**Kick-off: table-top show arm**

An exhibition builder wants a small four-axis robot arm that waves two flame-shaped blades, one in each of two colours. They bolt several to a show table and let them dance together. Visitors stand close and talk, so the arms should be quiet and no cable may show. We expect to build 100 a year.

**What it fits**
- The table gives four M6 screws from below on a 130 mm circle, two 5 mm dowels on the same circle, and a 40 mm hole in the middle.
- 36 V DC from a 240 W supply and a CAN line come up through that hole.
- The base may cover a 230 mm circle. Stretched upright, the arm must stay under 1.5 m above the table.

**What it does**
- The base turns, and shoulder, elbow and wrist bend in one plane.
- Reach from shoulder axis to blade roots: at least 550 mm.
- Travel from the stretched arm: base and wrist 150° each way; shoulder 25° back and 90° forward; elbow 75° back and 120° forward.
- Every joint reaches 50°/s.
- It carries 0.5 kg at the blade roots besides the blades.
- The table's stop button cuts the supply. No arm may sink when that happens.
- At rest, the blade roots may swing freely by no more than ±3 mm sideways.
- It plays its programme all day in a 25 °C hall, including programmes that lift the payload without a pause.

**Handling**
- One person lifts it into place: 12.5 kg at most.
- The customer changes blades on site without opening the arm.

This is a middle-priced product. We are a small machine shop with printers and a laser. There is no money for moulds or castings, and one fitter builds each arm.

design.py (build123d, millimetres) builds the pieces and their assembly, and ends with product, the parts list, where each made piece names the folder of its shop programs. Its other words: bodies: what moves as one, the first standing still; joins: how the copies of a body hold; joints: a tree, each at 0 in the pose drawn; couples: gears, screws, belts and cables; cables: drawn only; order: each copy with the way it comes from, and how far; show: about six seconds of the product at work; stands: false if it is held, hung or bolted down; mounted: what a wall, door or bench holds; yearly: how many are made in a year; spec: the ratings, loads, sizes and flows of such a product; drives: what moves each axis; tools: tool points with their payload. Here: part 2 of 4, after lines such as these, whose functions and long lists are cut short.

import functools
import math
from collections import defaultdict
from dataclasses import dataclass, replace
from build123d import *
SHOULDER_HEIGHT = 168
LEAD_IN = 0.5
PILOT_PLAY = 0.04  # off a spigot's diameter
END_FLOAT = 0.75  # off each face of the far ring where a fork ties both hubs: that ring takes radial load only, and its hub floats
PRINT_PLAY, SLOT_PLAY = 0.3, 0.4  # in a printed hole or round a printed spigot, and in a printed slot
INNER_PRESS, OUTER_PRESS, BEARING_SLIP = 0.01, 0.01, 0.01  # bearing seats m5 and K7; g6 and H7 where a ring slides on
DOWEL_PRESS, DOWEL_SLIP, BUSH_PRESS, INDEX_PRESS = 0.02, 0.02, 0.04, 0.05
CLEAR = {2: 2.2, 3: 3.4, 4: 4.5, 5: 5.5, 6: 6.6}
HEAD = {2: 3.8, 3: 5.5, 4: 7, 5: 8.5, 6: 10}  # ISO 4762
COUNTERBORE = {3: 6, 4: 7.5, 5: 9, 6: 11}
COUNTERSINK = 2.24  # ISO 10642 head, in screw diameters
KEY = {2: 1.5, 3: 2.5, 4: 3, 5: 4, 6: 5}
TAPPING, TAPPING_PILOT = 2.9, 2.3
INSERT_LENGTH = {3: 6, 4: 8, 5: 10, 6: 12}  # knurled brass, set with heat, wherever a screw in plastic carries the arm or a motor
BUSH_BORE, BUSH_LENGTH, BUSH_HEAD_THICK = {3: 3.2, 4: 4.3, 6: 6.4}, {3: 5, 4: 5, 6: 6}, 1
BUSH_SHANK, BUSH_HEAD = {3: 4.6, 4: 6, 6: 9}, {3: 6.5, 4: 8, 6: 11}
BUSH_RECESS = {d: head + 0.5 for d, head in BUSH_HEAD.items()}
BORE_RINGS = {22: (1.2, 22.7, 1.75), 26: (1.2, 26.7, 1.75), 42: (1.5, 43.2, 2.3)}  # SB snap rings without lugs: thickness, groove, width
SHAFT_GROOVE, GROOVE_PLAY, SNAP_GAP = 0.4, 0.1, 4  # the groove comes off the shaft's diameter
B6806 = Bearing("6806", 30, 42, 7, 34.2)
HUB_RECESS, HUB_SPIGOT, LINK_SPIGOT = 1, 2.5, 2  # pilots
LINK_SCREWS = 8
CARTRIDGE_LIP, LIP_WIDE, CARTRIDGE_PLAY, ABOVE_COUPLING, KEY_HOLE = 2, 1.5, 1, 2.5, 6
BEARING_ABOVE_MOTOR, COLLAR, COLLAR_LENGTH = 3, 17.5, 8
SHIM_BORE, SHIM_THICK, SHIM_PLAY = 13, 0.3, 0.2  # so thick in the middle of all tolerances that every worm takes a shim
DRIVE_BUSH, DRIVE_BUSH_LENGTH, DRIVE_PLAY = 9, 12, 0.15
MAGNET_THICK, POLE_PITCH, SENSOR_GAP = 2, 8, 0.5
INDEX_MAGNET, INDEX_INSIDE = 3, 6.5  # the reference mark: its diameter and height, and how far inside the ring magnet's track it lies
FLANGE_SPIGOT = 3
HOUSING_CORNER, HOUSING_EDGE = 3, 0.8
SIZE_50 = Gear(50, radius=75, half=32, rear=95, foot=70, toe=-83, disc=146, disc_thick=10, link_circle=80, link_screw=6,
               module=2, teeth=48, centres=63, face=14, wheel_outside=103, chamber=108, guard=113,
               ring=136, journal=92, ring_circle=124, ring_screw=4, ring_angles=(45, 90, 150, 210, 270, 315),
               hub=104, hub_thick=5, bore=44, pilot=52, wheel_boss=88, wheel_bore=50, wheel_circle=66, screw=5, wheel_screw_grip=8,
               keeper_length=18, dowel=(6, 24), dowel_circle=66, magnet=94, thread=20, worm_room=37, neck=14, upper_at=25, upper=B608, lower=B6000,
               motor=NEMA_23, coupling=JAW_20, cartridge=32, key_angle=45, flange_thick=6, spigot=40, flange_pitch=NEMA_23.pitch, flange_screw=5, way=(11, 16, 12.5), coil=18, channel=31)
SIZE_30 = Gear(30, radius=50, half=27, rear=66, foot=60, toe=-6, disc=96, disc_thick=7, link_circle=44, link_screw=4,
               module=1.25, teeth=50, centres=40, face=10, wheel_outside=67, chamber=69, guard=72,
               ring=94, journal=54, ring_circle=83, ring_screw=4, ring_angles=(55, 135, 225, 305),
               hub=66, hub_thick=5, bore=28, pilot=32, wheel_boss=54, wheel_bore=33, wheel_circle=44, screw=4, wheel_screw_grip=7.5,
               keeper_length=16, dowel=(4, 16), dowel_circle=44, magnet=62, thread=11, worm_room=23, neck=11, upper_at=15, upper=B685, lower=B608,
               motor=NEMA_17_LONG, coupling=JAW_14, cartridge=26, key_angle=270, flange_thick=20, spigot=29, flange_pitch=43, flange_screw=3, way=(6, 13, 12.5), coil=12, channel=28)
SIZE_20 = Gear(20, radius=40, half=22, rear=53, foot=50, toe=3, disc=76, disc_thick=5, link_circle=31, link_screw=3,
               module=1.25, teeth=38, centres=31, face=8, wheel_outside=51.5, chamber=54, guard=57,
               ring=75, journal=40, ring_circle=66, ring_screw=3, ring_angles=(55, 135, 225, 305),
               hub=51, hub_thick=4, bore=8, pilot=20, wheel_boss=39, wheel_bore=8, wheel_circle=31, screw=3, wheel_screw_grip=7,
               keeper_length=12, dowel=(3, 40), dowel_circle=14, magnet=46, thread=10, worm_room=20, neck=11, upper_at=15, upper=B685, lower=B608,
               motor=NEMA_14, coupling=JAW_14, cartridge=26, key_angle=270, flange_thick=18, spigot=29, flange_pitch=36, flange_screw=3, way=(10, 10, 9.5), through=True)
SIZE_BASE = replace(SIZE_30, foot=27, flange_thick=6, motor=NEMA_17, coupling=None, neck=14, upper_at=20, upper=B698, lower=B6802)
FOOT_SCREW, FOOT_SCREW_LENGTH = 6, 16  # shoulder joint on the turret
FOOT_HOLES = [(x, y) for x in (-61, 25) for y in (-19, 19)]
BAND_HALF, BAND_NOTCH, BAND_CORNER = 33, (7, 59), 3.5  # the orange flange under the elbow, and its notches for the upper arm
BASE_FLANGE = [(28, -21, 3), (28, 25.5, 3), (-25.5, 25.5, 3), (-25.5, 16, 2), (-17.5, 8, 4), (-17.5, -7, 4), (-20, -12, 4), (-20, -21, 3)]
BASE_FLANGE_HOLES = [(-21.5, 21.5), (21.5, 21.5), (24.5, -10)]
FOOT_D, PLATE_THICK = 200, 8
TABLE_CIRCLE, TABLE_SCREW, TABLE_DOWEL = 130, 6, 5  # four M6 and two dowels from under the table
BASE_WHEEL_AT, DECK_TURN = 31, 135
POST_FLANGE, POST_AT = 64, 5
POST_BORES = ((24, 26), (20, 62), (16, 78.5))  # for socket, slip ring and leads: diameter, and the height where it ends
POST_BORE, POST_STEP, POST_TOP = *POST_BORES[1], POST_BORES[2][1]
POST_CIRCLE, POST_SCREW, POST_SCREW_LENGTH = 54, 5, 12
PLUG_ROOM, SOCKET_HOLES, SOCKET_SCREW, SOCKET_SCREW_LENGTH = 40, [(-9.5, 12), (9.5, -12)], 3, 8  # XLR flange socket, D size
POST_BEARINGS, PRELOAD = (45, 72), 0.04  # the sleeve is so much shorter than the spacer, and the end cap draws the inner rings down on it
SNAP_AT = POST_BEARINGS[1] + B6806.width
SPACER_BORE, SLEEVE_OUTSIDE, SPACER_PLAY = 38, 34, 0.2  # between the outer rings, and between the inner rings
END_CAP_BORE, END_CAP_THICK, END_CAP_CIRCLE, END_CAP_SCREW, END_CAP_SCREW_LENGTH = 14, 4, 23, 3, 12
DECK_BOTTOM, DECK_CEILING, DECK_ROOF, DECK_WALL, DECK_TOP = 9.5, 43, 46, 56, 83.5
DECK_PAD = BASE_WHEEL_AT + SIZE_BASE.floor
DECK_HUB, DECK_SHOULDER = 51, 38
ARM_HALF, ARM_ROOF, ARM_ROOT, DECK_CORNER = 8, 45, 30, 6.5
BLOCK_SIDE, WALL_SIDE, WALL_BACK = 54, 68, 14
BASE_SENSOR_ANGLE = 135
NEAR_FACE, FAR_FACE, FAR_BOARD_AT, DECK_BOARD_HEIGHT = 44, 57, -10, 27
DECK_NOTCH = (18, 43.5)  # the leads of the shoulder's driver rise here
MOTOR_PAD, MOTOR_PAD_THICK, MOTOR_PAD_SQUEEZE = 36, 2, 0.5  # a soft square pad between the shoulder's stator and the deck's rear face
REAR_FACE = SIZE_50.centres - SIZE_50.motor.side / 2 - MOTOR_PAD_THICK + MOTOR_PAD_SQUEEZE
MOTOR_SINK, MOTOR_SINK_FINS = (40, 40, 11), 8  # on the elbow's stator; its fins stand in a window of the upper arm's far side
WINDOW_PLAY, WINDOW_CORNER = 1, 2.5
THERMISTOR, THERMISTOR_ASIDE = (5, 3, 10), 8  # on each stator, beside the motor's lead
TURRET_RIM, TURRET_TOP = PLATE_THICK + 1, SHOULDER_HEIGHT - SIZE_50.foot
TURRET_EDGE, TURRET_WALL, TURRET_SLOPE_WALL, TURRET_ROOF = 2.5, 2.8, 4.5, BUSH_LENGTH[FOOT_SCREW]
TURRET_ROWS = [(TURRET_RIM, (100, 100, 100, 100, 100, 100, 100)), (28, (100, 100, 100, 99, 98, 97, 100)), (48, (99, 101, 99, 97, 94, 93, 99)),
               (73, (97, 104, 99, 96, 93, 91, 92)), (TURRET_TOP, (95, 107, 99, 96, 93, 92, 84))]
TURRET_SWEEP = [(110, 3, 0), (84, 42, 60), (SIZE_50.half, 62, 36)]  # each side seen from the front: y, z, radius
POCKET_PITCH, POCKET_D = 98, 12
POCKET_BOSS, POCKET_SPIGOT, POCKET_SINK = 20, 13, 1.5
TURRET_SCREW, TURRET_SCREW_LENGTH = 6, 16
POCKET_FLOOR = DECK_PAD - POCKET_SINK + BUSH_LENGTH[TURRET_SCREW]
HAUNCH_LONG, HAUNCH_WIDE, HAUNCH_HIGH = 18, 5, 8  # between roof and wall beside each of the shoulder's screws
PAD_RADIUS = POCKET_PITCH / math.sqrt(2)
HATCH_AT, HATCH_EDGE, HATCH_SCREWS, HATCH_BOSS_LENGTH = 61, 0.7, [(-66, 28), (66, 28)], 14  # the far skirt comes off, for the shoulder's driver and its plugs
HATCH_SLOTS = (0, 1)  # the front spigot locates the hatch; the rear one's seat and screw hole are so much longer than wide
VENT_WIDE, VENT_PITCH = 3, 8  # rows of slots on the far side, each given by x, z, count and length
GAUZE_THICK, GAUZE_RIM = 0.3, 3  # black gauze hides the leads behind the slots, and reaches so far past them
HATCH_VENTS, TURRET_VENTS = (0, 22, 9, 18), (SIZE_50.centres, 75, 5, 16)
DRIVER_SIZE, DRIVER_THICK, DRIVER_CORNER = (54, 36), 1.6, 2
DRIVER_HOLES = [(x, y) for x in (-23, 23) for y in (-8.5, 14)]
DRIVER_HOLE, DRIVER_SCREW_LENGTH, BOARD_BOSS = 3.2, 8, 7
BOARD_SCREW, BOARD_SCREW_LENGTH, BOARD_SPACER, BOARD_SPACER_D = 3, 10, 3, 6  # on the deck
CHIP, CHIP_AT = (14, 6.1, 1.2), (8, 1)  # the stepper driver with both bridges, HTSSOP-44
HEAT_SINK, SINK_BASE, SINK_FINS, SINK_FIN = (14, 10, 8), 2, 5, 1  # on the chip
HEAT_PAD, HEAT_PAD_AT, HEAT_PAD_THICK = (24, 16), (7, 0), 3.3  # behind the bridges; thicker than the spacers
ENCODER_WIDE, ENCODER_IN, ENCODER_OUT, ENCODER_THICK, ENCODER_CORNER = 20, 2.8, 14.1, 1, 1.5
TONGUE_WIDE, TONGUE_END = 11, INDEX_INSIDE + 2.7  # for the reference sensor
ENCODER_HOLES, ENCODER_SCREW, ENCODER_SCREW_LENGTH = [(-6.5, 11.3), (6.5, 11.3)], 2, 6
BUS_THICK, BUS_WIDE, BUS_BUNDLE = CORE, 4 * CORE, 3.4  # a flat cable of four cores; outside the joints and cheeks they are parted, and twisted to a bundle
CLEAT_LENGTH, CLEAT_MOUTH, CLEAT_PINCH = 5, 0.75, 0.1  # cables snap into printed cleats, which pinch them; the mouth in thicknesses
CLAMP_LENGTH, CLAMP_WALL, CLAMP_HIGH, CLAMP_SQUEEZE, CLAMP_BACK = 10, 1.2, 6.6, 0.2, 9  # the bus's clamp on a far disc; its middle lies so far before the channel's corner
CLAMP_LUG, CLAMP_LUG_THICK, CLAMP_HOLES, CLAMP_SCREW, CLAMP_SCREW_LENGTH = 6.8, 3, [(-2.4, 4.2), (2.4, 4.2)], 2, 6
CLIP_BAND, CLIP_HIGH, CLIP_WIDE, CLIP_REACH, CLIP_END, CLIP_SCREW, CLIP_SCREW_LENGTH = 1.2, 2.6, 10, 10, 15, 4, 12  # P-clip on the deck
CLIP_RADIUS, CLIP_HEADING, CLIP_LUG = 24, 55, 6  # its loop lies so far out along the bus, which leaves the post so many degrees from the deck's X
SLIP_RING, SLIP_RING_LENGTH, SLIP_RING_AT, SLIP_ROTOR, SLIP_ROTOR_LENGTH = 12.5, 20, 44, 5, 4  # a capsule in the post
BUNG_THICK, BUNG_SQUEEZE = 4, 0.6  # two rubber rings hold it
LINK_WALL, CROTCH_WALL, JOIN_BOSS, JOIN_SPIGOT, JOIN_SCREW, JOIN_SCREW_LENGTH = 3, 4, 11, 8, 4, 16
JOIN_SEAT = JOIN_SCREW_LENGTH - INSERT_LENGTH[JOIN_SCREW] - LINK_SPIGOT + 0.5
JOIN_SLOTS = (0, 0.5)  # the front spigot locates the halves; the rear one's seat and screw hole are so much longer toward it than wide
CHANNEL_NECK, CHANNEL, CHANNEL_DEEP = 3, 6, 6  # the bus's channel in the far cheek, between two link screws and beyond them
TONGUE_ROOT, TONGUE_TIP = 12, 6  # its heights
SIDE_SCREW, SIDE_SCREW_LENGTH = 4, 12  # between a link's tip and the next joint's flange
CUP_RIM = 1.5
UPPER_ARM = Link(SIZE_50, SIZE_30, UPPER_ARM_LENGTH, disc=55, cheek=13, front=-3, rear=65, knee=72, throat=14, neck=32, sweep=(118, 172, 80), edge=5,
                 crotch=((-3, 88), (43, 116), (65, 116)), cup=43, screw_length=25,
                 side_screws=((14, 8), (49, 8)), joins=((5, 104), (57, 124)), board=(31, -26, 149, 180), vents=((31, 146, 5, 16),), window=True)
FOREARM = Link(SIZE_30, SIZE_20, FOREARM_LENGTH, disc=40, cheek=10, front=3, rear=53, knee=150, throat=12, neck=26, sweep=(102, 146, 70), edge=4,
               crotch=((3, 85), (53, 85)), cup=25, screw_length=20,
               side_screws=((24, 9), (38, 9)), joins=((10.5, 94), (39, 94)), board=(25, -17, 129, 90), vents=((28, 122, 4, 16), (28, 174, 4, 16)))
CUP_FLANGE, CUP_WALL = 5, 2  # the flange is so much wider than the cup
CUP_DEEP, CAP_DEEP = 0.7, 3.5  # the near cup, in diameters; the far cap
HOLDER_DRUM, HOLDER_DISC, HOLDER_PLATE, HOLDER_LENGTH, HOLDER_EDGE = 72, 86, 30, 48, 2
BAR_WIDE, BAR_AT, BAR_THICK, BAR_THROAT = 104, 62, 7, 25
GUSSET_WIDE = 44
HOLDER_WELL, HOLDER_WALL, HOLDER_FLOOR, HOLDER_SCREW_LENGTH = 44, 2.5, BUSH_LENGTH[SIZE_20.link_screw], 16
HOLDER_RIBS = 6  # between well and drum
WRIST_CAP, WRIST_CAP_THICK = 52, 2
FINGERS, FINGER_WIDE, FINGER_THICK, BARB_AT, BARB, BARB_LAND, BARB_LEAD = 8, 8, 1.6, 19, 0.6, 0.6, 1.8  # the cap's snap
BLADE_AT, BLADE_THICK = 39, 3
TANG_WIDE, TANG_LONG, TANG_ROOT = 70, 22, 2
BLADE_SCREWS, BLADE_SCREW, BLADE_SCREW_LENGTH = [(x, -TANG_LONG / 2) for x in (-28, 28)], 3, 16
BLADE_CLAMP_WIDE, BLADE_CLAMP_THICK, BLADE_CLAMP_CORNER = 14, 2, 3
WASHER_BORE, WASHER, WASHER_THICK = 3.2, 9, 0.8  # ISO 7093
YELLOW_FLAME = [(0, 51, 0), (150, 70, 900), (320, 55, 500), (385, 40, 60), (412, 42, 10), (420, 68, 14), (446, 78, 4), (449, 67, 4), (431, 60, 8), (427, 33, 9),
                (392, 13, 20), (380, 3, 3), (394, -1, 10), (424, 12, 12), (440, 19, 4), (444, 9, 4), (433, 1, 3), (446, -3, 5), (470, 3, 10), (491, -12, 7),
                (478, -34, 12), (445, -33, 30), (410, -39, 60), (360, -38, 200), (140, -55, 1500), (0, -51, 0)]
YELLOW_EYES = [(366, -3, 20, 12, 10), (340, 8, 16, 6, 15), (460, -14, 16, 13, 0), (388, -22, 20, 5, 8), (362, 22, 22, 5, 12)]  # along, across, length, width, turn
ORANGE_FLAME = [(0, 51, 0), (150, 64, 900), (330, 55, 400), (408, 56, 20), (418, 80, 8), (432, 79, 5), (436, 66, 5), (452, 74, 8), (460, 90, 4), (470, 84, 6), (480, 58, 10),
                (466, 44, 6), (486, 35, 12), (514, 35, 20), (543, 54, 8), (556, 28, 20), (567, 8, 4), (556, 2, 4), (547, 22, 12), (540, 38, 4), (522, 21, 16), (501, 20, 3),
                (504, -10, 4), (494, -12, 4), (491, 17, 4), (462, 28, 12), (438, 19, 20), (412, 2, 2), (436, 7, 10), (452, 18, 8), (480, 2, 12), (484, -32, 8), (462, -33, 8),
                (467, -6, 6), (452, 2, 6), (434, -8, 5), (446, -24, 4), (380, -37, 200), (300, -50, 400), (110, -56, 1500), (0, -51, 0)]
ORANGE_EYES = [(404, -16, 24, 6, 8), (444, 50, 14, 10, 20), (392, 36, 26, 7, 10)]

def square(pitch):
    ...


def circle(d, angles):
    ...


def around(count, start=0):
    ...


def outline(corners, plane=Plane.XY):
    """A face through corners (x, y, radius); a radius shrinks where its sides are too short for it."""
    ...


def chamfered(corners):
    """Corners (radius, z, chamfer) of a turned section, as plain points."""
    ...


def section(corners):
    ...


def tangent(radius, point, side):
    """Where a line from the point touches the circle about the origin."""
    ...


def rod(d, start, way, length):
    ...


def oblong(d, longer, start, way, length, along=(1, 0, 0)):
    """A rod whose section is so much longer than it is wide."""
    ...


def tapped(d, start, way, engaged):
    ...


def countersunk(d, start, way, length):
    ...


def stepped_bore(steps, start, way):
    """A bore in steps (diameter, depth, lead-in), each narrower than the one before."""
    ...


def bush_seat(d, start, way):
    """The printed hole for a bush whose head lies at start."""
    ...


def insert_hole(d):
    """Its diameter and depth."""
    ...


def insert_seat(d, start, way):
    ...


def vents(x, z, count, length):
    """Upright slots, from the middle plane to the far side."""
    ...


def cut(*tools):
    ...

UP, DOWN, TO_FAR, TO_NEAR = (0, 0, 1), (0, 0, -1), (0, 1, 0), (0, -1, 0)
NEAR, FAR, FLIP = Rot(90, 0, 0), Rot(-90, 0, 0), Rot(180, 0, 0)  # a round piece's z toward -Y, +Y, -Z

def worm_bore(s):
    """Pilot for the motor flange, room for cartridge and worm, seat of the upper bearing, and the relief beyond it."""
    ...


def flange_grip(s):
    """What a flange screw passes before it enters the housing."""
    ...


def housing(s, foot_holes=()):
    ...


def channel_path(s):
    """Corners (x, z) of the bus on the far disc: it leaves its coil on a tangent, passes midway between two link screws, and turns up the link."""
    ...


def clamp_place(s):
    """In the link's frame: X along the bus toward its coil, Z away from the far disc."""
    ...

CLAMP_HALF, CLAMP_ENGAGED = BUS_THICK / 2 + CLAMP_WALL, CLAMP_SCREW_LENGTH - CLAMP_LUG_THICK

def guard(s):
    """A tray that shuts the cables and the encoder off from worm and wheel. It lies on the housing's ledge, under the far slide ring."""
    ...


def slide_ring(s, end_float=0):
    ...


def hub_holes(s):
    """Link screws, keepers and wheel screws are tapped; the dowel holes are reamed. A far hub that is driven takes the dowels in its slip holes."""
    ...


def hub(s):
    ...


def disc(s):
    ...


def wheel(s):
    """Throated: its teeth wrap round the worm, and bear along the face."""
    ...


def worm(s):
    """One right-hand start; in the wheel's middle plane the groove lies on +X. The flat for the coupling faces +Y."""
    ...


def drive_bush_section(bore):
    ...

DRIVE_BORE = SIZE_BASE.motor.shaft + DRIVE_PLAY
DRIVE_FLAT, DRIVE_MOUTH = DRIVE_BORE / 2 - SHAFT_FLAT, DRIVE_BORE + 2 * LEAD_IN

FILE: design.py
def make_drive_bush():
    """Its D hole takes the motor's torque, and leaves the shaft free along and across."""
    with BuildPart() as part:
        with BuildSketch(Plane.XY.offset(-DRIVE_BUSH_LENGTH)) as hole:
            Circle(DRIVE_BORE / 2)
            with Locations((0, DRIVE_FLAT)):
                Rectangle(DRIVE_BORE, DRIVE_BORE, align=(Align.CENTER, Align.MIN), mode=Mode.SUBTRACT)
        revolve(section(drive_bush_section(0)), Axis.Z)
        extrude(hole.sketch, DRIVE_BUSH_LENGTH, mode=Mode.SUBTRACT)
        with Locations((0, 0, -DRIVE_BUSH_LENGTH)):
            Cone(DRIVE_MOUTH / 2, 0, DRIVE_MOUTH / 2, align=(Align.CENTER, Align.CENTER, Align.MIN), mode=Mode.SUBTRACT)
    return part.part


def flange_outline(s):
    """Seen along the worm, about its axis."""
    front, rear = s.toe - s.centres, s.rear - s.centres
    if s is SIZE_BASE:
        return BASE_FLANGE
    if s is SIZE_50:
        return [(x, y, 2) for x, y in square(s.motor.side)]
    if s is SIZE_20:
        return [(rear, -s.half, 1), (rear, s.half, 1), (front, s.half, 1), (front, -s.half, 1)]
    a, b = (x - s.centres for x in BAND_NOTCH)
    side = [(rear, BAND_HALF, BAND_CORNER), (b, BAND_HALF), (b, s.half, BAND_CORNER - 0.5), (a, s.half, BAND_CORNER - 0.5), (a, BAND_HALF), (front, BAND_HALF, BAND_CORNER + 1)]
    return side + [(x, -y, *r) for x, y, *r in side[::-1]]


def flange_bore(s):
    """Its steps, from the motor's face in an arm joint, and from the spigot in the base."""
    b, m, through = s.lower, s.motor, s.flange_thick + s.flange_top
    if not s.coupling:
        return [(b.outside + BEARING_SLIP, through - BEARING_ABOVE_MOTOR, LEAD_IN), (m.pilot + BEARING_SLIP, through, 0)]
    pilot = [(m.pilot + 0.1, m.boss + 0.5, LEAD_IN)] if m.pilot > b.outside else []
    return [*pilot, (b.outside + 0.1, s.lower_at - s.motor_at, LEAD_IN), (b.outside - OUTER_PRESS, s.collar_at - s.motor_at, 0.3), (b.outside - 2 * LIP_WIDE, through, 0)]


def ring_groove(b):
    """Diameter and width of the groove for the snap ring on a bearing's outer ring."""
    thick, groove, _ = BORE_RINGS[b.outside]
    return groove, round(thick + GROOVE_PLAY, 1)


def flange_holes(s):
    return BASE_FLANGE_HOLES if s is SIZE_BASE else s.flange_holes


SIDE_ENGAGED = SIDE_SCREW_LENGTH - BUSH_LENGTH[SIDE_SCREW]


def key_hole(s):
    """Start and direction of the way to the set screw on the worm."""
    out = Vector(*circle(2, [s.key_angle])[0])
    return out * s.cartridge / 2 + Vector(0, 0, s.foot + s.worm_end + s.coupling.hub / 2), -out


def flange(s, link=None):
    """z = 0 lies on the housing's foot."""
    spigot = (s.spigot - PILOT_PLAY) / 2
    cartridge = [(s.cartridge / 2, FLANGE_SPIGOT), (s.cartridge / 2, s.flange_top, LEAD_IN)] if s.coupling else []
    with BuildPart() as part:
        extrude(outline(flange_outline(s)), s.flange_thick, dir=DOWN)
        revolve(section([(0, 0), (spigot, 0), (spigot, FLANGE_SPIGOT, LEAD_IN), *cartridge, (0, s.flange_top)]), Axis.Z)
        if s.coupling:
            groove, slot = ring_groove(s.lower)
            cut(stepped_bore(flange_bore(s), (0, 0, -s.flange_thick), UP))
            cut(rod(groove, (0, 0, s.foot + s.lower_at), DOWN, slot))
            cut(rod(KEY_HOLE, *key_hole(s), s.cartridge / 2))
        else:
            cut(stepped_bore(flange_bore(s), (0, 0, FLANGE_SPIGOT), DOWN))
        with Locations(*flange_holes(s)):
            Hole(CLEAR[s.flange_screw] / 2)
        if flange_grip(s) < s.flange_thick:
            cut(*(rod(COUNTERBORE[s.flange_screw], (x, y, -flange_grip(s)), DOWN, s.flange_thick) for x, y in s.flange_holes))
        if not s.motor.notch:
            with Locations(*square(s.motor.pitch)):
                CounterBoreHole(CLEAR[s.motor.screw] / 2, COUNTERBORE[s.motor.screw] / 2, -s.motor_screw_seat)
        if link:
            with Locations((s.way[0] - s.centres, s.way[1])):
                Hole(s.way[2] / 2)
            cut(*(tapped(SIDE_SCREW, (x - s.centres, side * s.half, -below), (0, -side, 0), SIDE_ENGAGED) for x, below in link.side_screws for side in (1, -1)))
    return part.part


def cup_section(k, deep):
    """Flange on z = 0, bonded into the cheek's bore with a gap-filling adhesive."""
    r = (k.cup - PRINT_PLAY) / 2
    return [(0, -deep), (r, -deep, LEAD_IN), (r, 0), ((k.cup + CUP_FLANGE) / 2, 0), ((k.cup + CUP_FLANGE) / 2, CUP_RIM, LEAD_IN),
            (k.cup / 2 - CUP_WALL, CUP_RIM, LEAD_IN), (k.cup / 2 - CUP_WALL, CUP_WALL - deep), (0, CUP_WALL - deep)]


def cup_depth(k):
    return round(CUP_DEEP * k.cup)


def turned(corners):
    with BuildPart() as part:
        revolve(section(corners), Axis.Z)
    return part.part


def make_housing_50(): return housing(SIZE_50, FOOT_HOLES)
def make_housing_30(): return housing(SIZE_30)
def make_housing_20(): return housing(SIZE_20)
def make_slide_ring_50(): return slide_ring(SIZE_50)
def make_slide_ring_30(): return slide_ring(SIZE_30)
def make_slide_ring_20(): return slide_ring(SIZE_20)
def make_far_slide_ring_50(): return slide_ring(SIZE_50, END_FLOAT)
def make_far_slide_ring_30(): return slide_ring(SIZE_30, END_FLOAT)
def make_hub_50(): return hub(SIZE_50)
def make_hub_30(): return hub(SIZE_30)
def make_hub_20(): return hub(SIZE_20)
def make_output_disc_50(): return disc(SIZE_50)
def make_output_disc_30(): return disc(SIZE_30)
def make_output_disc_20(): return disc(SIZE_20)
def make_worm_wheel_50(): return wheel(SIZE_50)
def make_worm_wheel_30(): return wheel(SIZE_30)
def make_worm_wheel_20(): return wheel(SIZE_20)
def make_worm_50(): return worm(SIZE_50)
def make_worm_30(): return worm(SIZE_30)
def make_worm_20(): return worm(SIZE_20)
def make_base_worm(): return worm(SIZE_BASE)
def make_motor_flange_50(): return flange(SIZE_50)
def make_motor_flange_30(): return flange(SIZE_30, UPPER_ARM)
def make_motor_flange_20(): return flange(SIZE_20, FOREARM)
def make_base_motor_flange(): return flange(SIZE_BASE)
def make_cable_guard_50(): return guard(SIZE_50)
def make_cable_guard_30(): return guard(SIZE_30)
def make_cable_guard_20(): return guard(SIZE_20)
def make_hub_cup_50(): return turned(cup_section(UPPER_ARM, cup_depth(UPPER_ARM)))
def make_hub_cup_30(): return turned(cup_section(FOREARM, cup_depth(FOREARM)))
def make_hub_cap_50(): return turned(cup_section(UPPER_ARM, CAP_DEEP))
def make_hub_cap_30(): return turned(cup_section(FOREARM, CAP_DEEP))


# ================================================================ base
POST_HOLES, TABLE_HOLES, TABLE_DOWELS = circle(POST_CIRCLE, around(4)), circle(TABLE_CIRCLE, around(4, 45)), circle(TABLE_CIRCLE, around(2))
PLATE_HOLES = circle(POST_CIRCLE, around(4, DECK_TURN))


def plate_section():
    return [(PLUG_ROOM / 2, 0, LEAD_IN), (FOOT_D / 2, 0, HOUSING_EDGE), (FOOT_D / 2, PLATE_THICK, HOUSING_EDGE), (POST_FLANGE / 2, PLATE_THICK, LEAD_IN),
            (POST_FLANGE / 2, POST_AT), (PLUG_ROOM / 2, POST_AT)]


def make_base_plate():
    with BuildPart() as part:
        revolve(section(plate_section()), Axis.Z)
        cut(*(countersunk(POST_SCREW, (x, y, 0), UP, POST_AT) for x, y in PLATE_HOLES))
        for d, places in ((TABLE_SCREW, TABLE_HOLES), (TABLE_DOWEL, TABLE_DOWELS)):
            with Locations(*places):
                Hole(d / 2)
    return part.part


POST_FACE = BASE_WHEEL_AT - SIZE_BASE.wheel_end


END_CAP_HOLES = circle(END_CAP_CIRCLE, around(4, 45))
END_CAP_AT, XLR_FLANGE_THICK = SNAP_AT - PRELOAD, 2.5
END_CAP_ENGAGED, SOCKET_ENGAGED = END_CAP_SCREW_LENGTH - END_CAP_THICK - END_CAP_AT + POST_TOP, SOCKET_SCREW_LENGTH - XLR_FLANGE_THICK


def post_section(stock=0):
    """Heights above the table."""
    flange, pilot, seat = (POST_FLANGE - PILOT_PLAY) / 2, (SIZE_BASE.wheel_bore - PILOT_PLAY) / 2, (B6806.bore + INNER_PRESS) / 2 + stock
    (socket, socket_end), _, (top, _) = POST_BORES
    return [(socket / 2, POST_AT, LEAD_IN), (flange, POST_AT, LEAD_IN), (flange, POST_FACE, LEAD_IN), (pilot, POST_FACE), (pilot, POST_BEARINGS[0], 0.3), (seat, POST_BEARINGS[0]),
            (seat, POST_TOP, LEAD_IN), (top / 2, POST_TOP, LEAD_IN), (top / 2, POST_STEP), (POST_BORE / 2, POST_STEP), (POST_BORE / 2, socket_end, 1), (socket / 2, socket_end)]


def post_holes():
    """The wheel lies hub down, so its pattern is mirrored."""
    mirrored = lambda kind: [(x, -y) for x, y in hub_holes(SIZE_BASE)[kind][1]]
    return {"foot": (POST_SCREW, POST_HOLES), "wheel": (SIZE_BASE.screw, mirrored("wheel")), "dowel": (SIZE_BASE.dowel[0] - DOWEL_PRESS, mirrored("dowel"))}


def post_blind_holes():
    """For the end cap and the socket: start, direction, screw, and how much of it enters."""
    return ([((x, y, POST_TOP), DOWN, END_CAP_SCREW, END_CAP_ENGAGED) for x, y in END_CAP_HOLES]
            + [((x, -y, POST_AT), UP, SOCKET_SCREW, SOCKET_ENGAGED) for x, y in SOCKET_HOLES])


def make_post():
    with BuildPart() as part:
        revolve(section(post_section()), Axis.Z)
        for d, places in post_holes().values():
            with Locations(*places):
                Hole(d / 2)
        cut(*(tapped(d, start, way, engaged) for start, way, d, engaged in post_blind_holes()))
    return part.part


BEARINGS_APART = POST_BEARINGS[1] - POST_BEARINGS[0] - B6806.width
SPACER, SLEEVE = (SPACER_BORE, B6806.outside - SPACER_PLAY, BEARINGS_APART), (B6806.bore + SPACER_PLAY, SLEEVE_OUTSIDE, BEARINGS_APART - PRELOAD)
END_CAP = (END_CAP_BORE, SLEEVE_OUTSIDE, END_CAP_THICK)


def spacer_section(bore, outside, length):
    return [(bore / 2, 0, 0.3), (outside / 2, 0, 0.3), (outside / 2, length, 0.3), (bore / 2, length, 0.3)]


def make_bearing_spacer(): return turned(spacer_section(*SPACER))
def make_bearing_sleeve(): return turned(spacer_section(*SLEEVE))


def make_end_cap():
    with BuildPart() as part:
        revolve(section(spacer_section(*END_CAP)), Axis.Z)
        cut(*(countersunk(END_CAP_SCREW, (x, y, END_CAP_THICK), DOWN, END_CAP_THICK) for x, y in END_CAP_HOLES))
    return part.part


def make_cable_bung():
    with BuildPart() as part:
        with BuildSketch():
            Circle((POST_BORE + BUNG_SQUEEZE) / 2)
            Circle((SLIP_RING - BUNG_SQUEEZE) / 2, mode=Mode.SUBTRACT)
        extrude(amount=BUNG_THICK)
    return part.part


CLIP_PLACE = Rot(0, 0, CLIP_HEADING) * Pos(CLIP_RADIUS, -CLIP_REACH, DECK_TOP) * Rot(0, 0, -90)
FROM_TURRET = Rot(0, 0, -DECK_TURN)
DECK_BOARDS = [FROM_TURRET * Plane((x, side * (face + BOARD_SPACER), DECK_BOARD_HEIGHT), x_dir=(side, 0, 0), z_dir=(0, side, 0)).location
               for x, face, side in ((0, NEAR_FACE, -1), (FAR_BOARD_AT, FAR_FACE, 1))]


def deck_levels():
    """Outlines of the deck, each with its bottom and top. X points to the worm, Y to its motor."""
    a, tip, face, r = ARM_HALF, PAD_RADIUS + ARM_HALF, SIZE_BASE.foot, DECK_CORNER
    near, far, (x, y) = NEAR_FACE * math.sqrt(2) - a, FAR_FACE * math.sqrt(2), DECK_NOTCH
    notch = [(*tuple((FROM_TURRET * Pos(u, v)).position)[:2], radius) for u, v, radius in ((y - a * math.sqrt(2), y, r), (x, y, r), (x, FAR_FACE, 2))]
    arms = [(tip, tip - far, a), (tip, a, a), (WALL_SIDE, a + 4, r), (WALL_SIDE, face), (a, face, r), (a, tip, a), (-a, tip, a), (-a, near, r), (-near, a, r), (-tip, a, a),
            (-tip, -a, a), (-ARM_ROOT, -a, r), (-a, -ARM_ROOT, r), (-a, -tip, a), (a, -tip, a), *notch]
    cross = lambda rear: [(WALL_SIDE, WALL_BACK), (WALL_SIDE, face), (a, face, r), (a, ARM_ROOF), (-a, ARM_ROOF), (-a, ARM_ROOT, r), (-ARM_ROOT, a, r), (-ARM_ROOF, a),
                          (-ARM_ROOF, -a), (-rear, -a, r), (-a, -rear, r), (-a, -ARM_ROOF), (a, -ARM_ROOF)]
    roof = [*cross(ARM_ROOT), (a, -ARM_ROOT, r), (far - ARM_ROOT, -ARM_ROOT), (BLOCK_SIDE, BLOCK_SIDE - far), (BLOCK_SIDE, WALL_BACK, r)]
    wall = [*cross(REAR_FACE * math.sqrt(2) - a), (a, -ARM_ROOT, r), (ARM_ROOT + a, 0, r), (ARM_ROOT + a, WALL_BACK, r)]
    left, right = (tuple((FROM_TURRET * Pos(REAR_FACE, side * MOTOR_PAD / 2)).position)[:2] for side in (1, -1))
    hub = DECK_HUB / 2
    nose = tuple(CLIP_PLACE.position * (1 + CLIP_LUG / math.hypot(CLIP_RADIUS, CLIP_REACH)))[:2]
    with BuildSketch() as top:
        Circle(hub)
        add(outline([(0, 0), tangent(hub, nose, -1), (*nose, r), tangent(hub, nose, 1)]))
        add(outline([(0, 0), tangent(hub, right, -1), right, left, tangent(hub, left, 1)]))
    return [(outline(arms), DECK_BOTTOM, DECK_PAD), (outline(roof), DECK_PAD, DECK_ROOF), (outline(wall), DECK_ROOF, DECK_WALL), (top.face(), DECK_WALL, DECK_TOP)]


DECK_BORE = [(B6806.outside - OUTER_PRESS, DECK_TOP - POST_BEARINGS[0], LEAD_IN), (DECK_SHOULDER, DECK_TOP - DECK_CEILING, 0)]
DECK_PADS = circle(2 * PAD_RADIUS, around(4))
DECK_SENSOR = Rot(0, 0, BASE_SENSOR_ANGLE - 90) * Pos(0, SIZE_BASE.sensor, DECK_PAD)
TURRET_ENGAGED = TURRET_SCREW_LENGTH - BUSH_LENGTH[TURRET_SCREW]


def deck_jig_holes():
    """For the motor flange and the three boards: start, direction, screw, and how much of it enters."""
    s = SIZE_BASE
    return ([((s.centres + x, s.foot, BASE_WHEEL_AT + z), TO_NEAR, s.flange_screw, s.flange_screw_length - s.flange_thick) for x, z in BASE_FLANGE_HOLES]
            + [((DECK_SENSOR * Pos(x, y)).position, DOWN, ENCODER_SCREW, ENCODER_SCREW_LENGTH - ENCODER_THICK) for x, y in ENCODER_HOLES]
            + [((board * Pos(x, y, -BOARD_SPACER)).position, -Plane(board).z_dir, BOARD_SCREW, BOARD_SCREW_LENGTH - DRIVER_THICK - BOARD_SPACER)
               for board in DECK_BOARDS for x, y in DRIVER_HOLES])

def make_deck():
    s, (groove, slot) = SIZE_BASE, ring_groove(B6806)
    with BuildPart() as part:
        for shape, low, high in deck_levels():
            extrude(Pos(0, 0, low) * shape, high - low, dir=UP)
        cut(rod(s.chamber, (0, 0, DECK_CEILING), DOWN, DECK_CEILING), stepped_bore(DECK_BORE, (0, 0, DECK_TOP), DOWN))
        cut(rod(groove, (0, 0, SNAP_AT), UP, slot))
        cut(stepped_bore(worm_bore(s), (s.centres, s.foot, BASE_WHEEL_AT), TO_NEAR))
        for x, y in DECK_PADS:
            cut(rod(POCKET_SPIGOT, (x, y, DECK_PAD), DOWN, POCKET_SINK), tapped(TURRET_SCREW, (x, y, DECK_PAD - POCKET_SINK), DOWN, TURRET_ENGAGED))
        cut(*(tapped(d, start, way, engaged) for start, way, d, engaged in deck_jig_holes()))
        cut(tapped(CLIP_SCREW, CLIP_PLACE.position, DOWN, CLIP_SCREW_LENGTH - CLIP_HIGH))
    return part.part


# ================================================================ turret and links
def turret_body(wall, slope_wall=0):
    """The cone, cut to a tower by the sweep on both sides; with a wall, the room inside it."""
    rings = []
    for z, radii in TURRET_ROWS:
        points = [Vector(*circle(2 * (r - wall), [a])[0], z) for r, a in zip(radii, around(12))]
        half = Edge.make_spline(points, [Vector(0, p.X, 0) for p in (points[0], points[-1])], parameters=[math.radians(a) for a in around(12)[:len(points)]], scale=False)
        rings.append(Wire([half, half.mirror(Plane.XZ)]))
    side = [(y - wall, z - (slope_wall - wall / 3 if k else 0), r - wall * (1 if k == 1 else -1) if r else 0) for k, (y, z, r) in enumerate(TURRET_SWEEP)]
    side.append((side[-1][0], SHOULDER_HEIGHT, 0))
    with BuildPart() as part:
        add(Solid.make_loft(rings))
        extrude(outline(side + [(-y, z, r) for y, z, r in side[::-1]], Plane.YZ), FOOT_D, both=True, mode=Mode.INTERSECT)
    return part.part


def board_bosses(place, length):
    """Bosses behind a driver board, and their holes."""
    spots = [place * Pos(x, y) for x, y in DRIVER_HOLES]
    return [p * rod(BOARD_BOSS, (0, 0, 0), DOWN, length) for p in spots], [p * rod(TAPPING_PILOT, (0, 0, 0), DOWN, DRIVER_SCREW_LENGTH - DRIVER_THICK + 0.8) for p in spots]


@functools.cache
def turret_shell():
    """The whole skin with the bosses for the hatch's screws, before it is split."""
    inside = turret_body(TURRET_WALL / 2, TURRET_WALL / 2)
    with BuildPart() as part:
        add(turret_body(0))
        cone = [e for f in part.faces().filter_by(GeomType.BSPLINE) for e in f.edges()]
        flanks = [f for f in part.faces() if f.geom_type != GeomType.BSPLINE and abs(f.normal_at().Y) > 0.1]
        fillet([e for f in flanks for e in f.edges() if any(e.is_same(o) for o in cone)], TURRET_EDGE)
        cut(turret_body(TURRET_WALL, TURRET_SLOPE_WALL) & rod(2 * FOOT_D, (0, 0, 0), UP, TURRET_TOP - TURRET_ROOF))
        for (x, z), longer in zip(HATCH_SCREWS, HATCH_SLOTS):
            with BuildSketch(Plane.XZ.offset(HATCH_BOSS_LENGTH - HATCH_AT), mode=Mode.PRIVATE) as boss:
                SlotCenterPoint((math.copysign(FOOT_D / 2, x), z), (x - math.copysign(longer / 2, x), z), JOIN_BOSS)
            add(extrude(boss.sketch, -FOOT_D, mode=Mode.PRIVATE) & inside)
    return part.part


def make_turret():
    s, roof = SIZE_50, TURRET_TOP - TURRET_ROOF
    with BuildPart() as part:
        add(turret_shell())
        split(bisect_by=Plane.XZ.offset(-HATCH_AT), keep=Keep.TOP)
        for x, y in square(POCKET_PITCH):
            add(rod(POCKET_BOSS, (x, y, DECK_PAD), UP, roof) & turret_body(TURRET_WALL / 2, TURRET_WALL / 2))
            add(rod(POCKET_SPIGOT - PRINT_PLAY, (x, y, DECK_PAD - POCKET_SINK + PRINT_PLAY), UP, 2 * POCKET_SINK))
            cut(rod(POCKET_D, (x, y, POCKET_FLOOR), UP, roof), bush_seat(TURRET_SCREW, (x, y, POCKET_FLOOR), DOWN))
        with BuildSketch(Plane.XY.offset(roof - 1)):
            with Locations((s.centres, 0)):
                RectangleRounded(s.motor.side + 2 * PRINT_PLAY, s.motor.side + 2 * PRINT_PLAY, 2)
            with Locations(s.way[:2]):
                Circle(s.way[2] / 2 + 1)
        extrude(amount=TURRET_ROOF + 1, mode=Mode.SUBTRACT)
        for x, y in FOOT_HOLES:
            wall, inward = math.copysign(s.half - TURRET_WALL + 1, y), -math.copysign(HAUNCH_WIDE, y)
            extrude(outline([(wall, roof + 1), (wall + inward, roof + 1), (wall + inward, roof), (wall, roof - HAUNCH_HIGH)], Plane.YZ.offset(x)), HAUNCH_LONG / 2, both=True)
        cut(*(bush_seat(FOOT_SCREW, (x, y, roof), UP) for x, y in FOOT_HOLES))
        for (x, z), longer in zip(HATCH_SCREWS, HATCH_SLOTS):
            cut(oblong(JOIN_SPIGOT, longer, (x, HATCH_AT, z), TO_NEAR, LINK_SPIGOT), insert_seat(JOIN_SCREW, (x, HATCH_AT - LINK_SPIGOT, z), TO_NEAR))
        cut(vents(*TURRET_VENTS))
    return part.part


def make_turret_hatch():
    """Its feather edge is cut back square."""
    seam = Plane.XZ.offset(-HATCH_AT)
    with BuildPart() as part:
        add(turret_shell())
        split(bisect_by=seam, keep=Keep.BOTTOM)
        rim = turret_body(HATCH_EDGE, HATCH_EDGE).split(seam, Keep.BOTTOM).faces().sort_by(Axis.Y)[0]
        extrude(rim, FOOT_D, dir=TO_FAR, mode=Mode.INTERSECT)
        for (x, z), longer in zip(HATCH_SCREWS, HATCH_SLOTS):
            add(rod(JOIN_SPIGOT - PRINT_PLAY, (x, HATCH_AT, z), TO_NEAR, LINK_SPIGOT))
            cut(oblong(CLEAR[JOIN_SCREW], longer, (x, 0, z), TO_FAR, FOOT_D), oblong(COUNTERBORE[JOIN_SCREW], longer, (x, HATCH_AT + JOIN_SEAT, z), TO_FAR, FOOT_D))
        cut(vents(*HATCH_VENTS))
    return part.part


def link_sweep(k, wall=0):
    start, end, radius = k.sweep
    side = [(k.wide - wall, -2 * k.disc, 0), (k.wide - wall, start - wall / 5, radius - wall), (k.neck - wall, end - wall / 5, radius + wall), (k.neck - wall, 2 * k.length, 0)]
    return outline(side + [(-y, z, r) for y, z, r in side[::-1]], Plane.YZ)


def link_board(k):
    x, y, z, turn = k.board
    return Pos(x, y, z) * Rot(-90, 0, 0) * Rot(0, 0, turn + 180)


def fork_gap(k):
    """What lies under the crotch, seen from the side."""
    far, top = 2 * k.disc, k.crotch[-1][1]
    return outline([(-far, -far), (far, -far), (far, top), *[(x, z, 10) for x, z in k.crotch[-2:0:-1]], k.crotch[0], (-far, k.crotch[0][1])], Plane.XZ)


def link_tongue(k):
    """It reaches from the near half into the far cheek's channel. The bus is pressed into its slit from the far side, while the link is open."""
    s, half, slit = k.root, (CHANNEL - SLOT_PLAY) / 2, (BUS_THICK - CLEAT_PINCH) / 2
    end, low = s.link_at + BUS_WIDE, k.crossing - CROTCH_WALL
    plan = [(half, -s.link_at), (half, end, LEAD_IN), (slit, end, LEAD_IN), (slit, s.link_at)]
    side = [(-s.link_at, low), (end, low), (end, k.crossing + TONGUE_TIP), (0, k.crossing + TONGUE_ROOT), (-s.link_at, k.crossing)]
    with BuildPart(mode=Mode.PRIVATE) as part:
        extrude(Pos(s.channel, 0, low) * outline(chamfered(plan + [(-x, *rest) for x, *rest in plan[::-1]])), CROTCH_WALL + TONGUE_ROOT + 1, dir=UP)
        extrude(outline(side, Plane.YZ.offset(s.channel)), CHANNEL, both=True, mode=Mode.INTERSECT)
        extrude(fork_gap(k), k.wide, both=True, mode=Mode.SUBTRACT)
    return part.part


def sink_place(s):
    """The middle of the stator's far face, in the joint's frame."""
    return Pos(s.centres, s.motor.side / 2, s.motor_at - (s.motor.length + s.motor.front - s.motor.rear) / 2) * FAR


@functools.cache
def link_shell(k):
    """The whole link, before it is split."""
    touch, knee = tangent(k.disc, (k.rear, k.knee), -1), (k.rear, k.knee, 200)
    with BuildSketch(Plane.XZ) as side:
        Circle(k.disc)
        add(outline([(k.front, 0), touch, knee, (k.rear, k.length), (k.front, k.length)]))
        fillet(side.vertices().sort_by_distance((k.front, k.disc, 0))[0], k.throat)
    with BuildPart() as part:
        extrude(side.sketch, k.wide + 1, both=True)
        extrude(link_sweep(k), k.length, both=True, mode=Mode.INTERSECT)
        flanks = [f for f in part.faces() if abs(f.normal_at().Y) > 0.5]
        rims = [e for f in flanks for e in f.edges() if sum(any(e.is_same(o) for o in g.edges()) for g in flanks) == 1 and e.center().Z < k.length - 1]
        fillet(rims, k.edge)
        cut(Pos(0, 0, k.top + k.length / 2) * Solid.make_box(k.length, k.length, k.length).moved(Pos(-k.length / 2, -k.length / 2, -k.length / 2)))
        extrude(fork_gap(k), k.root.link_at, both=True, mode=Mode.SUBTRACT)
        # The room for board and motor
        floor = [(max(x, k.front + LINK_WALL), z + CROTCH_WALL + 1) for x, z in k.crotch[:-1]]
        low = k.crotch[-1][1] + CROTCH_WALL
        rear = min(k.rear, touch[0] + (k.rear - touch[0]) * (low - touch[1]) / (k.knee - touch[1])) - LINK_WALL
        room = [*floor, (rear, low + 1), *([(k.rear - LINK_WALL, k.knee + 10)] if k.knee > low else []), (k.rear - LINK_WALL, k.length), (k.front + LINK_WALL, k.length)]
        with BuildPart(mode=Mode.SUBTRACT):
            extrude(outline(room, Plane.XZ), k.wide, both=True)
            extrude(link_sweep(k, k.side_wall), k.length, both=True, mode=Mode.INTERSECT)
        # Only the side walls go on, along the next joint's flange
        seat = k.top - k.tip.flange_thick
        plan = [(x + k.tip.centres, y, *r) for x, y, *r in flange_outline(k.tip)]
        if k.tip is SIZE_30:
            a, b, c = BAND_NOTCH[0] + 0.15, BAND_NOTCH[1] - 0.15, BAND_CORNER
            half = [(2 * k.rear, k.wide), (b, k.wide), (b, k.tip.half + c - 1), (b - c + 1, k.tip.half), (a + c - 1, k.tip.half), (a, k.tip.half + c - 1), (a, k.wide), (-k.rear, k.wide)]
            plan = half + [(x, -y) for x, y in half[::-1]]
        else:
            plan = [(x, y) for x, y in ((2 * k.rear, -k.tip.half), (2 * k.rear, k.tip.half), (-k.rear, k.tip.half), (-k.rear, -k.tip.half))]
        extrude(outline(plan, Plane.XY.offset(seat)), k.length, dir=UP, mode=Mode.SUBTRACT)
    return part.part


def link_half(k, side):
    """side is -1 for the near half, which carries the board and the bus, and 1 for the far half, a lid with the screw heads, to which no cable is fixed."""
    s, out, inward = k.root, (0, side, 0), (0, -side, 0)
    with BuildPart() as part:
        add(link_shell(k))
        split(bisect_by=Plane.XZ, keep=Keep.TOP if side < 0 else Keep.BOTTOM)
        add(stepped_bore([(s.pilot - PRINT_PLAY, LINK_SPIGOT, 0)], (0, side * s.link_at, 0), inward))
        cut(stepped_bore([(k.cup, k.wide, LEAD_IN)], (0, side * k.wide, 0), inward))
        for x, z in circle(s.link_circle, around(LINK_SCREWS)):
            cut(bush_seat(s.link_screw, (x, side * k.seat, z), inward), rod(BUSH_RECESS[s.link_screw], (x, side * k.seat, z), out, k.cheek))
        for x, below in k.side_screws:
            cut(bush_seat(SIDE_SCREW, (x, side * k.side_seat, k.top - below), inward))
        front, rear = (Vector(x, 0, z) for x, z in k.joins)
        along = rear - front
        for (x, z), longer in zip(k.joins, JOIN_SLOTS):
            add(rod(JOIN_BOSS, (x, 0, z), out, k.wide - k.side_wall + 1))
            if side < 0:
                cut(oblong(JOIN_SPIGOT, longer, (x, 0, z), out, LINK_SPIGOT, along), insert_seat(JOIN_SCREW, (x, -LINK_SPIGOT, z), out))
            else:
                add(rod(JOIN_SPIGOT - PRINT_PLAY, (x, 0, z), inward, LINK_SPIGOT))
                cut(oblong(CLEAR[JOIN_SCREW], longer, (x, -LINK_SPIGOT, z), out, k.wide, along), oblong(COUNTERBORE[JOIN_SCREW], longer, (x, JOIN_SEAT, z), out, k.wide, along))
        if side < 0:
            bosses, holes = board_bosses(link_board(k), k.wide)
            room = Solid.extrude(Pos(-k.length / 2, 0, 0) * link_sweep(k, k.side_wall / 2), (k.length, 0, 0))
            add([boss & room for boss in bosses])
            cut(*holes)
            add(link_tongue(k))
        else:
            corners = [*channel_path(s), (s.channel, k.crossing + TONGUE_ROOT)]
            with BuildSketch(Plane.XZ.offset(-s.link_at + LINK_SPIGOT)):
                Circle(s.bore / 2)
                for a, b, wide in zip(corners, corners[1:], (CHANNEL_NECK, CHANNEL)):
                    SlotCenterPoint(((a[0] + b[0]) / 2, (a[1] + b[1]) / 2), b, wide)
            extrude(amount=-LINK_SPIGOT - CHANNEL_DEEP, mode=Mode.SUBTRACT)
            slot = [(CHANNEL / 2 + LEAD_IN, 0), (CHANNEL / 2, LEAD_IN), (CHANNEL / 2, s.link_at)]
            extrude(Pos(s.channel, 0, k.crossing) * outline(slot + [(-x, y) for x, y in slot[::-1]]), TONGUE_ROOT, both=True, mode=Mode.SUBTRACT)
            with Locations(clamp_place(s) * Pos(0, (CLAMP_LUG - CLAMP_HALF) / 2)):
                Box(CLAMP_LENGTH + 2 * SLOT_PLAY, CLAMP_LUG + CLAMP_HALF + 2 * SLOT_PLAY, 2 * (CLAMP_HIGH + SLOT_PLAY), mode=Mode.SUBTRACT)
            cut(*(vents(*row) for row in k.vents))
            if k.window:
                with BuildSketch(Pos(0, 0, k.length) * sink_place(k.tip)):
                    RectangleRounded(*(size + 2 * WINDOW_PLAY for size in MOTOR_SINK[:2]), WINDOW_CORNER)
                extrude(amount=k.wide, mode=Mode.SUBTRACT)
    return part.part


def make_upper_arm_near_half(): return link_half(UPPER_ARM, -1)
def make_upper_arm_far_half(): return link_half(UPPER_ARM, 1)
def make_forearm_near_half(): return link_half(FOREARM, -1)
def make_forearm_far_half(): return link_half(FOREARM, 1)


def gauze(rows, room, within):
    """One piece behind rows of vents: the skin between a room and a slightly smaller one within it."""
    x, _, count, _ = rows[0]
    low, high = min(z - length / 2 for _, z, _, length in rows) - GAUZE_RIM, max(z + length / 2 for _, z, _, length in rows) + GAUZE_RIM
    with BuildPart() as part:
        with Locations((x, 0, low)):
            Box((count - 1) * VENT_PITCH + VENT_WIDE + 2 * GAUZE_RIM, FOOT_D, high - low, align=(Align.CENTER, Align.MIN, Align.MIN))
        add(room, mode=Mode.INTERSECT)
        cut(within)
    return part.part


def turret_gauze(row):
    return gauze([row], *[turret_body(TURRET_WALL + inside, TURRET_SLOPE_WALL + inside) for inside in (0, GAUZE_THICK)])


def link_gauze(k):
    return gauze(k.vents, *[Solid.extrude(Pos(-k.length / 2, 0, 0) * link_sweep(k, k.side_wall + inside), (k.length, 0, 0)) for inside in (0, GAUZE_THICK)])


# ================================================================ tool
def barb_section(face, inside, play=0):
    """The barb under a cap that lies at the height face: it holds at 45 degrees, and has a long lead-in. With play, its groove."""
    well, top = HOLDER_WELL / 2, face - BARB_AT
    return [(inside, top), (well, top), (well + BARB + play, top - BARB - play), (well + BARB + play, top - BARB - BARB_LAND - play),
            (well - PRINT_PLAY, top - BARB - BARB_LAND - BARB_LEAD - 3 * play), (inside, top - BARB - BARB_LAND - BARB_LEAD - 3 * play)]


def make_blade_holder():
    """z = 0 lies on the wrist's output disc; the blade points along +Y."""
    s, r, bar = SIZE_20, HOLDER_DISC / 2, BAR_WIDE / 2
    with BuildPart() as part:
        with BuildSketch(Plane.XY.offset(HOLDER_PLATE)):
            Circle(r)
            side = [(r, 0), (r, BAR_AT - BAR_THICK - 14, BAR_THROAT), (bar, BAR_AT - BAR_THICK, 3), (bar, BAR_AT, 2.5)]
            add(outline(side + [(-x, *rest) for x, *rest in side[::-1]]))
        extrude(amount=HOLDER_LENGTH - HOLDER_PLATE)
        chamfer(part.faces().sort_by(Axis.Z)[-1].edges(), HOLDER_EDGE)
        revolve(section([(0, -LINK_SPIGOT), ((s.pilot - PRINT_PLAY) / 2, -LINK_SPIGOT, LEAD_IN), ((s.pilot - PRINT_PLAY) / 2, 0), (HOLDER_DRUM / 2, 0, HOLDER_EDGE),
                         (HOLDER_DRUM / 2, HOLDER_PLATE), (0, HOLDER_PLATE)]), Axis.Z)
        extrude(outline([(0, HOLDER_EDGE), (HOLDER_DRUM / 2 - 8, HOLDER_EDGE), (BAR_AT, HOLDER_PLATE), (0, HOLDER_PLATE)], Plane.YZ), GUSSET_WIDE / 2, both=True)
        cut(stepped_bore([(HOLDER_WELL, HOLDER_LENGTH - HOLDER_FLOOR, LEAD_IN)], (0, 0, HOLDER_LENGTH), DOWN))
        revolve(section(barb_section(HOLDER_LENGTH, HOLDER_WELL / 2 - 1, PRINT_PLAY / 2)), Axis.Z, mode=Mode.SUBTRACT)
        with BuildSketch():
            Circle(HOLDER_DRUM / 2 - HOLDER_EDGE - 1)
            Circle(HOLDER_WELL / 2 + HOLDER_WALL, mode=Mode.SUBTRACT)
            with PolarLocations(HOLDER_WELL / 2, HOLDER_RIBS):
                Rectangle(HOLDER_DRUM, HOLDER_WALL, align=(Align.MIN, Align.CENTER), mode=Mode.SUBTRACT)
        extrude(amount=HOLDER_LENGTH - HOLDER_WALL, mode=Mode.SUBTRACT)
        cut(*(bush_seat(s.link_screw, (x, y, HOLDER_FLOOR), DOWN) for x, y in circle(s.link_circle, around(LINK_SCREWS))))
        x, flare = TANG_WIDE / 2 + PRINT_PLAY, TANG_ROOT + LEAD_IN
        slot = [(x, BAR_AT - TANG_LONG - 0.5), (x, BAR_AT - flare), (x + flare + 1, BAR_AT + 1)]
        extrude(outline(slot + [(-x, y) for x, y in slot[::-1]], Plane.XY.offset(BLADE_AT)), BLADE_THICK + SLOT_PLAY, dir=UP, mode=Mode.SUBTRACT)
        # The clamp's pocket, whose floor and ends bring its threads under the screws
        pocket = [(x, BAR_AT - (TANG_LONG + BLADE_CLAMP_WIDE) / 2 - PRINT_PLAY), *slot[1:]]
        extrude(outline(pocket + [(-x, y) for x, y in pocket[::-1]], Plane.XY.offset(BLADE_AT)), BLADE_THICK + BLADE_CLAMP_THICK + SLOT_PLAY, dir=UP, mode=Mode.SUBTRACT)
        for x, y in BLADE_SCREWS:
            cut(rod(CLEAR[BLADE_SCREW], (x, BAR_AT + y, HOLDER_PLATE), UP, BLADE_SCREW_LENGTH))
    return part.part


def blade_clamp_outline():
    """y = 0 lies on the holder's bar."""
    with BuildSketch() as shape:
        with Locations((0, -TANG_LONG / 2)):
            RectangleRounded(TANG_WIDE, BLADE_CLAMP_WIDE, BLADE_CLAMP_CORNER)
    return shape.face()


def make_blade_clamp():
    with BuildPart() as part:
        extrude(blade_clamp_outline(), BLADE_CLAMP_THICK)
        with Locations(*BLADE_SCREWS):
            Hole(BLADE_SCREW / 2)
    return part.part


def make_wrist_cap():
    outside = (HOLDER_WELL - PRINT_PLAY) / 2
    inside, barb = outside - FINGER_THICK, barb_section(0, 0)[1:-1]
    with BuildPart() as part:
        revolve(section([(inside - 1, 0), (inside, -1), (inside, barb[-1][1]), *barb[:0:-1], (outside, PRINT_PLAY / 2 - BARB_AT), (outside, 0)]), Axis.Z)
        with BuildSketch():
            with PolarLocations(inside, FINGERS):
                Rectangle(FINGER_WIDE, FINGER_WIDE)
        extrude(amount=-2 * BARB_AT, mode=Mode.INTERSECT)
        revolve(section([(0, 0), (WRIST_CAP / 2, 0), (WRIST_CAP / 2, WRIST_CAP_THICK, 1), (0, WRIST_CAP_THICK)]), Axis.Z)
    return part.part


def blade(flame, eyes):
    """y = 0 lies on the holder's bar."""
    tang = [(-TANG_WIDE / 2, 0, TANG_ROOT), (-TANG_WIDE / 2, -TANG_LONG, 3), (TANG_WIDE / 2, -TANG_LONG, 3), (TANG_WIDE / 2, 0, TANG_ROOT)]
    with BuildPart() as part:
        with BuildSketch():
            add(outline([(across, along, r) for along, across, r in flame] + tang))
            for along, across, length, width, turn in eyes:
                with Locations((across, along)):
                    SlotOverall(length, width, rotation=90 - turn, mode=Mode.SUBTRACT)
            with Locations(*BLADE_SCREWS):
                Circle(CLEAR[BLADE_SCREW] / 2, mode=Mode.SUBTRACT)
        extrude(amount=BLADE_THICK)
    return part.part


def make_yellow_blade(): return blade(YELLOW_FLAME, YELLOW_EYES)
def make_orange_blade(): return blade(ORANGE_FLAME, ORANGE_EYES)


# ================================================================ boards
def make_driver_board():
    with BuildPart() as part:
        with BuildSketch():
            RectangleRounded(*DRIVER_SIZE, DRIVER_CORNER)
            with Locations(*DRIVER_HOLES):
                Circle(DRIVER_HOLE / 2, mode=Mode.SUBTRACT)
        extrude(amount=DRIVER_THICK)
    return part.part


def make_encoder_board():
    """The encoder chip sits on the X axis, over the ring magnet, and the reference sensor on the tongue; +Y points away from the joint's axis."""
    x, tongue, r = ENCODER_WIDE / 2, TONGUE_WIDE / 2, ENCODER_CORNER
    side = [(tongue, -TONGUE_END, r), (tongue, -ENCODER_IN, r), (x, -ENCODER_IN, r), (x, ENCODER_OUT, r)]
    with BuildPart() as part:
        with BuildSketch():
            add(outline(side + [(-u, v, r) for u, v, r in side[::-1]]))
            with Locations(*ENCODER_HOLES):
                Circle(CLEAR[ENCODER_SCREW] / 2, mode=Mode.SUBTRACT)
        extrude(amount=ENCODER_THICK)
    return part.part


# ================================================================ bought parts
def hexagon(across, start, way, depth):
    return extrude(Plane(start, z_dir=way) * Face(Wire.make_polygon([(*p, 0) for p in circle(across / math.cos(math.pi / 6), around(6))])), depth, mode=Mode.PRIVATE)


def make_screw(d, length):
    """ISO 4762."""
    with BuildPart() as part:
        revolve(section([(0, -length), (d / 2, -length, 0.12 * d), (d / 2, 0), (HEAD[d] / 2, 0), (HEAD[d] / 2, d, 0.08 * d), (0, d)]), Axis.Z)
        cut(hexagon(KEY[d], (0, 0, d), DOWN, 0.55 * d))
    return part.part


def make_countersunk_screw(d, length):
    """ISO 10642."""
    head = COUNTERSINK * d / 2
    with BuildPart() as part:
        revolve(section([(0, -length), (d / 2, -length, 0.1 * d), (d / 2, d / 2 - head), (head, 0), (0, 0)]), Axis.Z)
        cut(hexagon(0.62 * d, (0, 0, 0), DOWN, 0.44 * d))
    return part.part


def make_button_screw(d, length):
    """ISO 7380."""
    head, high = 0.95 * d, 0.55 * d
    with BuildPart() as part:
        revolve(outline([(0, -length), (0.38 * d, -length), (d / 2, 0.12 * d - length), (d / 2, 0), (head, 0), (head, 0.15 * high), (0.8 * head, 0.7 * high, d / 2), (0.4 * d, high), (0, high)], Plane.XZ), Axis.Z)
        cut(hexagon(0.62 * d, (0, 0, high), DOWN, 0.6 * high))
    return part.part


def make_set_screw(d, length):
    """ISO 4026."""
    with BuildPart() as part:
        revolve(section([(0, -length), (d / 2, -length, 0.12 * d), (d / 2, 0), (0, 0)]), Axis.Z)
        cut(hexagon(d / 2, (0, 0, 0), DOWN, 0.39 * length))
    return part.part


def make_tapping_screw(length):
    r = TAPPING / 2
    return turned([(0, -length), (0.3, -length), (r, 2.3 - length), (r, 0), (2.75, 0), (2.75, 2.4, 1), (0, 2.4)])


def make_dowel(d, length):
    return turned([(0, 0), (d / 2, 0, d / 10), (d / 2, length, d / 10), (0, length)])


def tube(bore, outside, low, high, edge=(), mouth=()):
    return turned([(bore / 2, low, *mouth), (outside / 2, low, *edge), (outside / 2, high, *edge), (bore / 2, high, *mouth)])


def raceway(b, play):
    r, low, high = b.race / 2 + play, 0.42 * b.width - play, 0.58 * b.width + play
    return [(r, 0), (r, low), (r + 0.25, low), (r + 0.25, high), (r, high), (r, b.width)]


def make_insert(d): return tube(d, insert_hole(d)[0], -INSERT_LENGTH[d], 0)
def make_board_spacer(): return tube(DRIVER_HOLE, BOARD_SPACER_D, 0, BOARD_SPACER, edge=[0.2], mouth=[0.15])
def make_large_washer(): return tube(WASHER_BORE, WASHER, 0, WASHER_THICK)
def make_worm_shim(): return tube(SHIM_BORE, SIZE_BASE.upper.outside - SHIM_PLAY, 0, SHIM_THICK)
def make_index_magnet(): return turned([(0, 0), (INDEX_MAGNET / 2, 0, 0.15), (INDEX_MAGNET / 2, INDEX_MAGNET, 0.15), (0, INDEX_MAGNET)])
def make_inner_ring(b): return turned([(b.bore / 2, b.width, 0.3), (b.bore / 2, 0, 0.3), *raceway(b, 0)])
def make_outer_ring(b): return turned([(b.outside / 2, b.width, 0.3), (b.outside / 2, 0, 0.3), *raceway(b, 0.05)])
def make_ring_magnet(s): return tube(s.wheel_boss, s.magnet, 0, MAGNET_THICK, mouth=[0.3])


def make_bush(d):
    """A compression limiter; z = 0 lies under the screw's head."""
    bore, shank, head = BUSH_BORE[d] / 2, BUSH_SHANK[d] / 2, BUSH_HEAD[d] / 2
    return turned([(bore, -BUSH_LENGTH[d]), (shank, -BUSH_LENGTH[d], 0.1), (shank, -BUSH_HEAD_THICK), (head, -BUSH_HEAD_THICK), (head, 0), (bore, 0)])


def slab(long, wide, high):
    with BuildPart() as part:
        Box(long, wide, high, align=(Align.CENTER, Align.CENTER, Align.MIN))
    return part.part


def finned(long, wide, high, fins):
    with BuildPart() as sink:
        Box(long, wide, SINK_BASE, align=(Align.CENTER, Align.CENTER, Align.MIN))
        with GridLocations((long - SINK_FIN) / (fins - 1), 0, fins, 1):
            Box(SINK_FIN, wide, high, align=(Align.CENTER, Align.CENTER, Align.MIN))
    return sink.part


def make_heat_pad(): return slab(*HEAT_PAD, HEAT_PAD_THICK)
def make_motor_heat_pad(): return slab(MOTOR_PAD, MOTOR_PAD, MOTOR_PAD_THICK)
def make_driver_chip(): return slab(*CHIP)
def make_thermistor(): return slab(*THERMISTOR)
def make_heat_sink(): return finned(*HEAT_SINK, SINK_FINS)
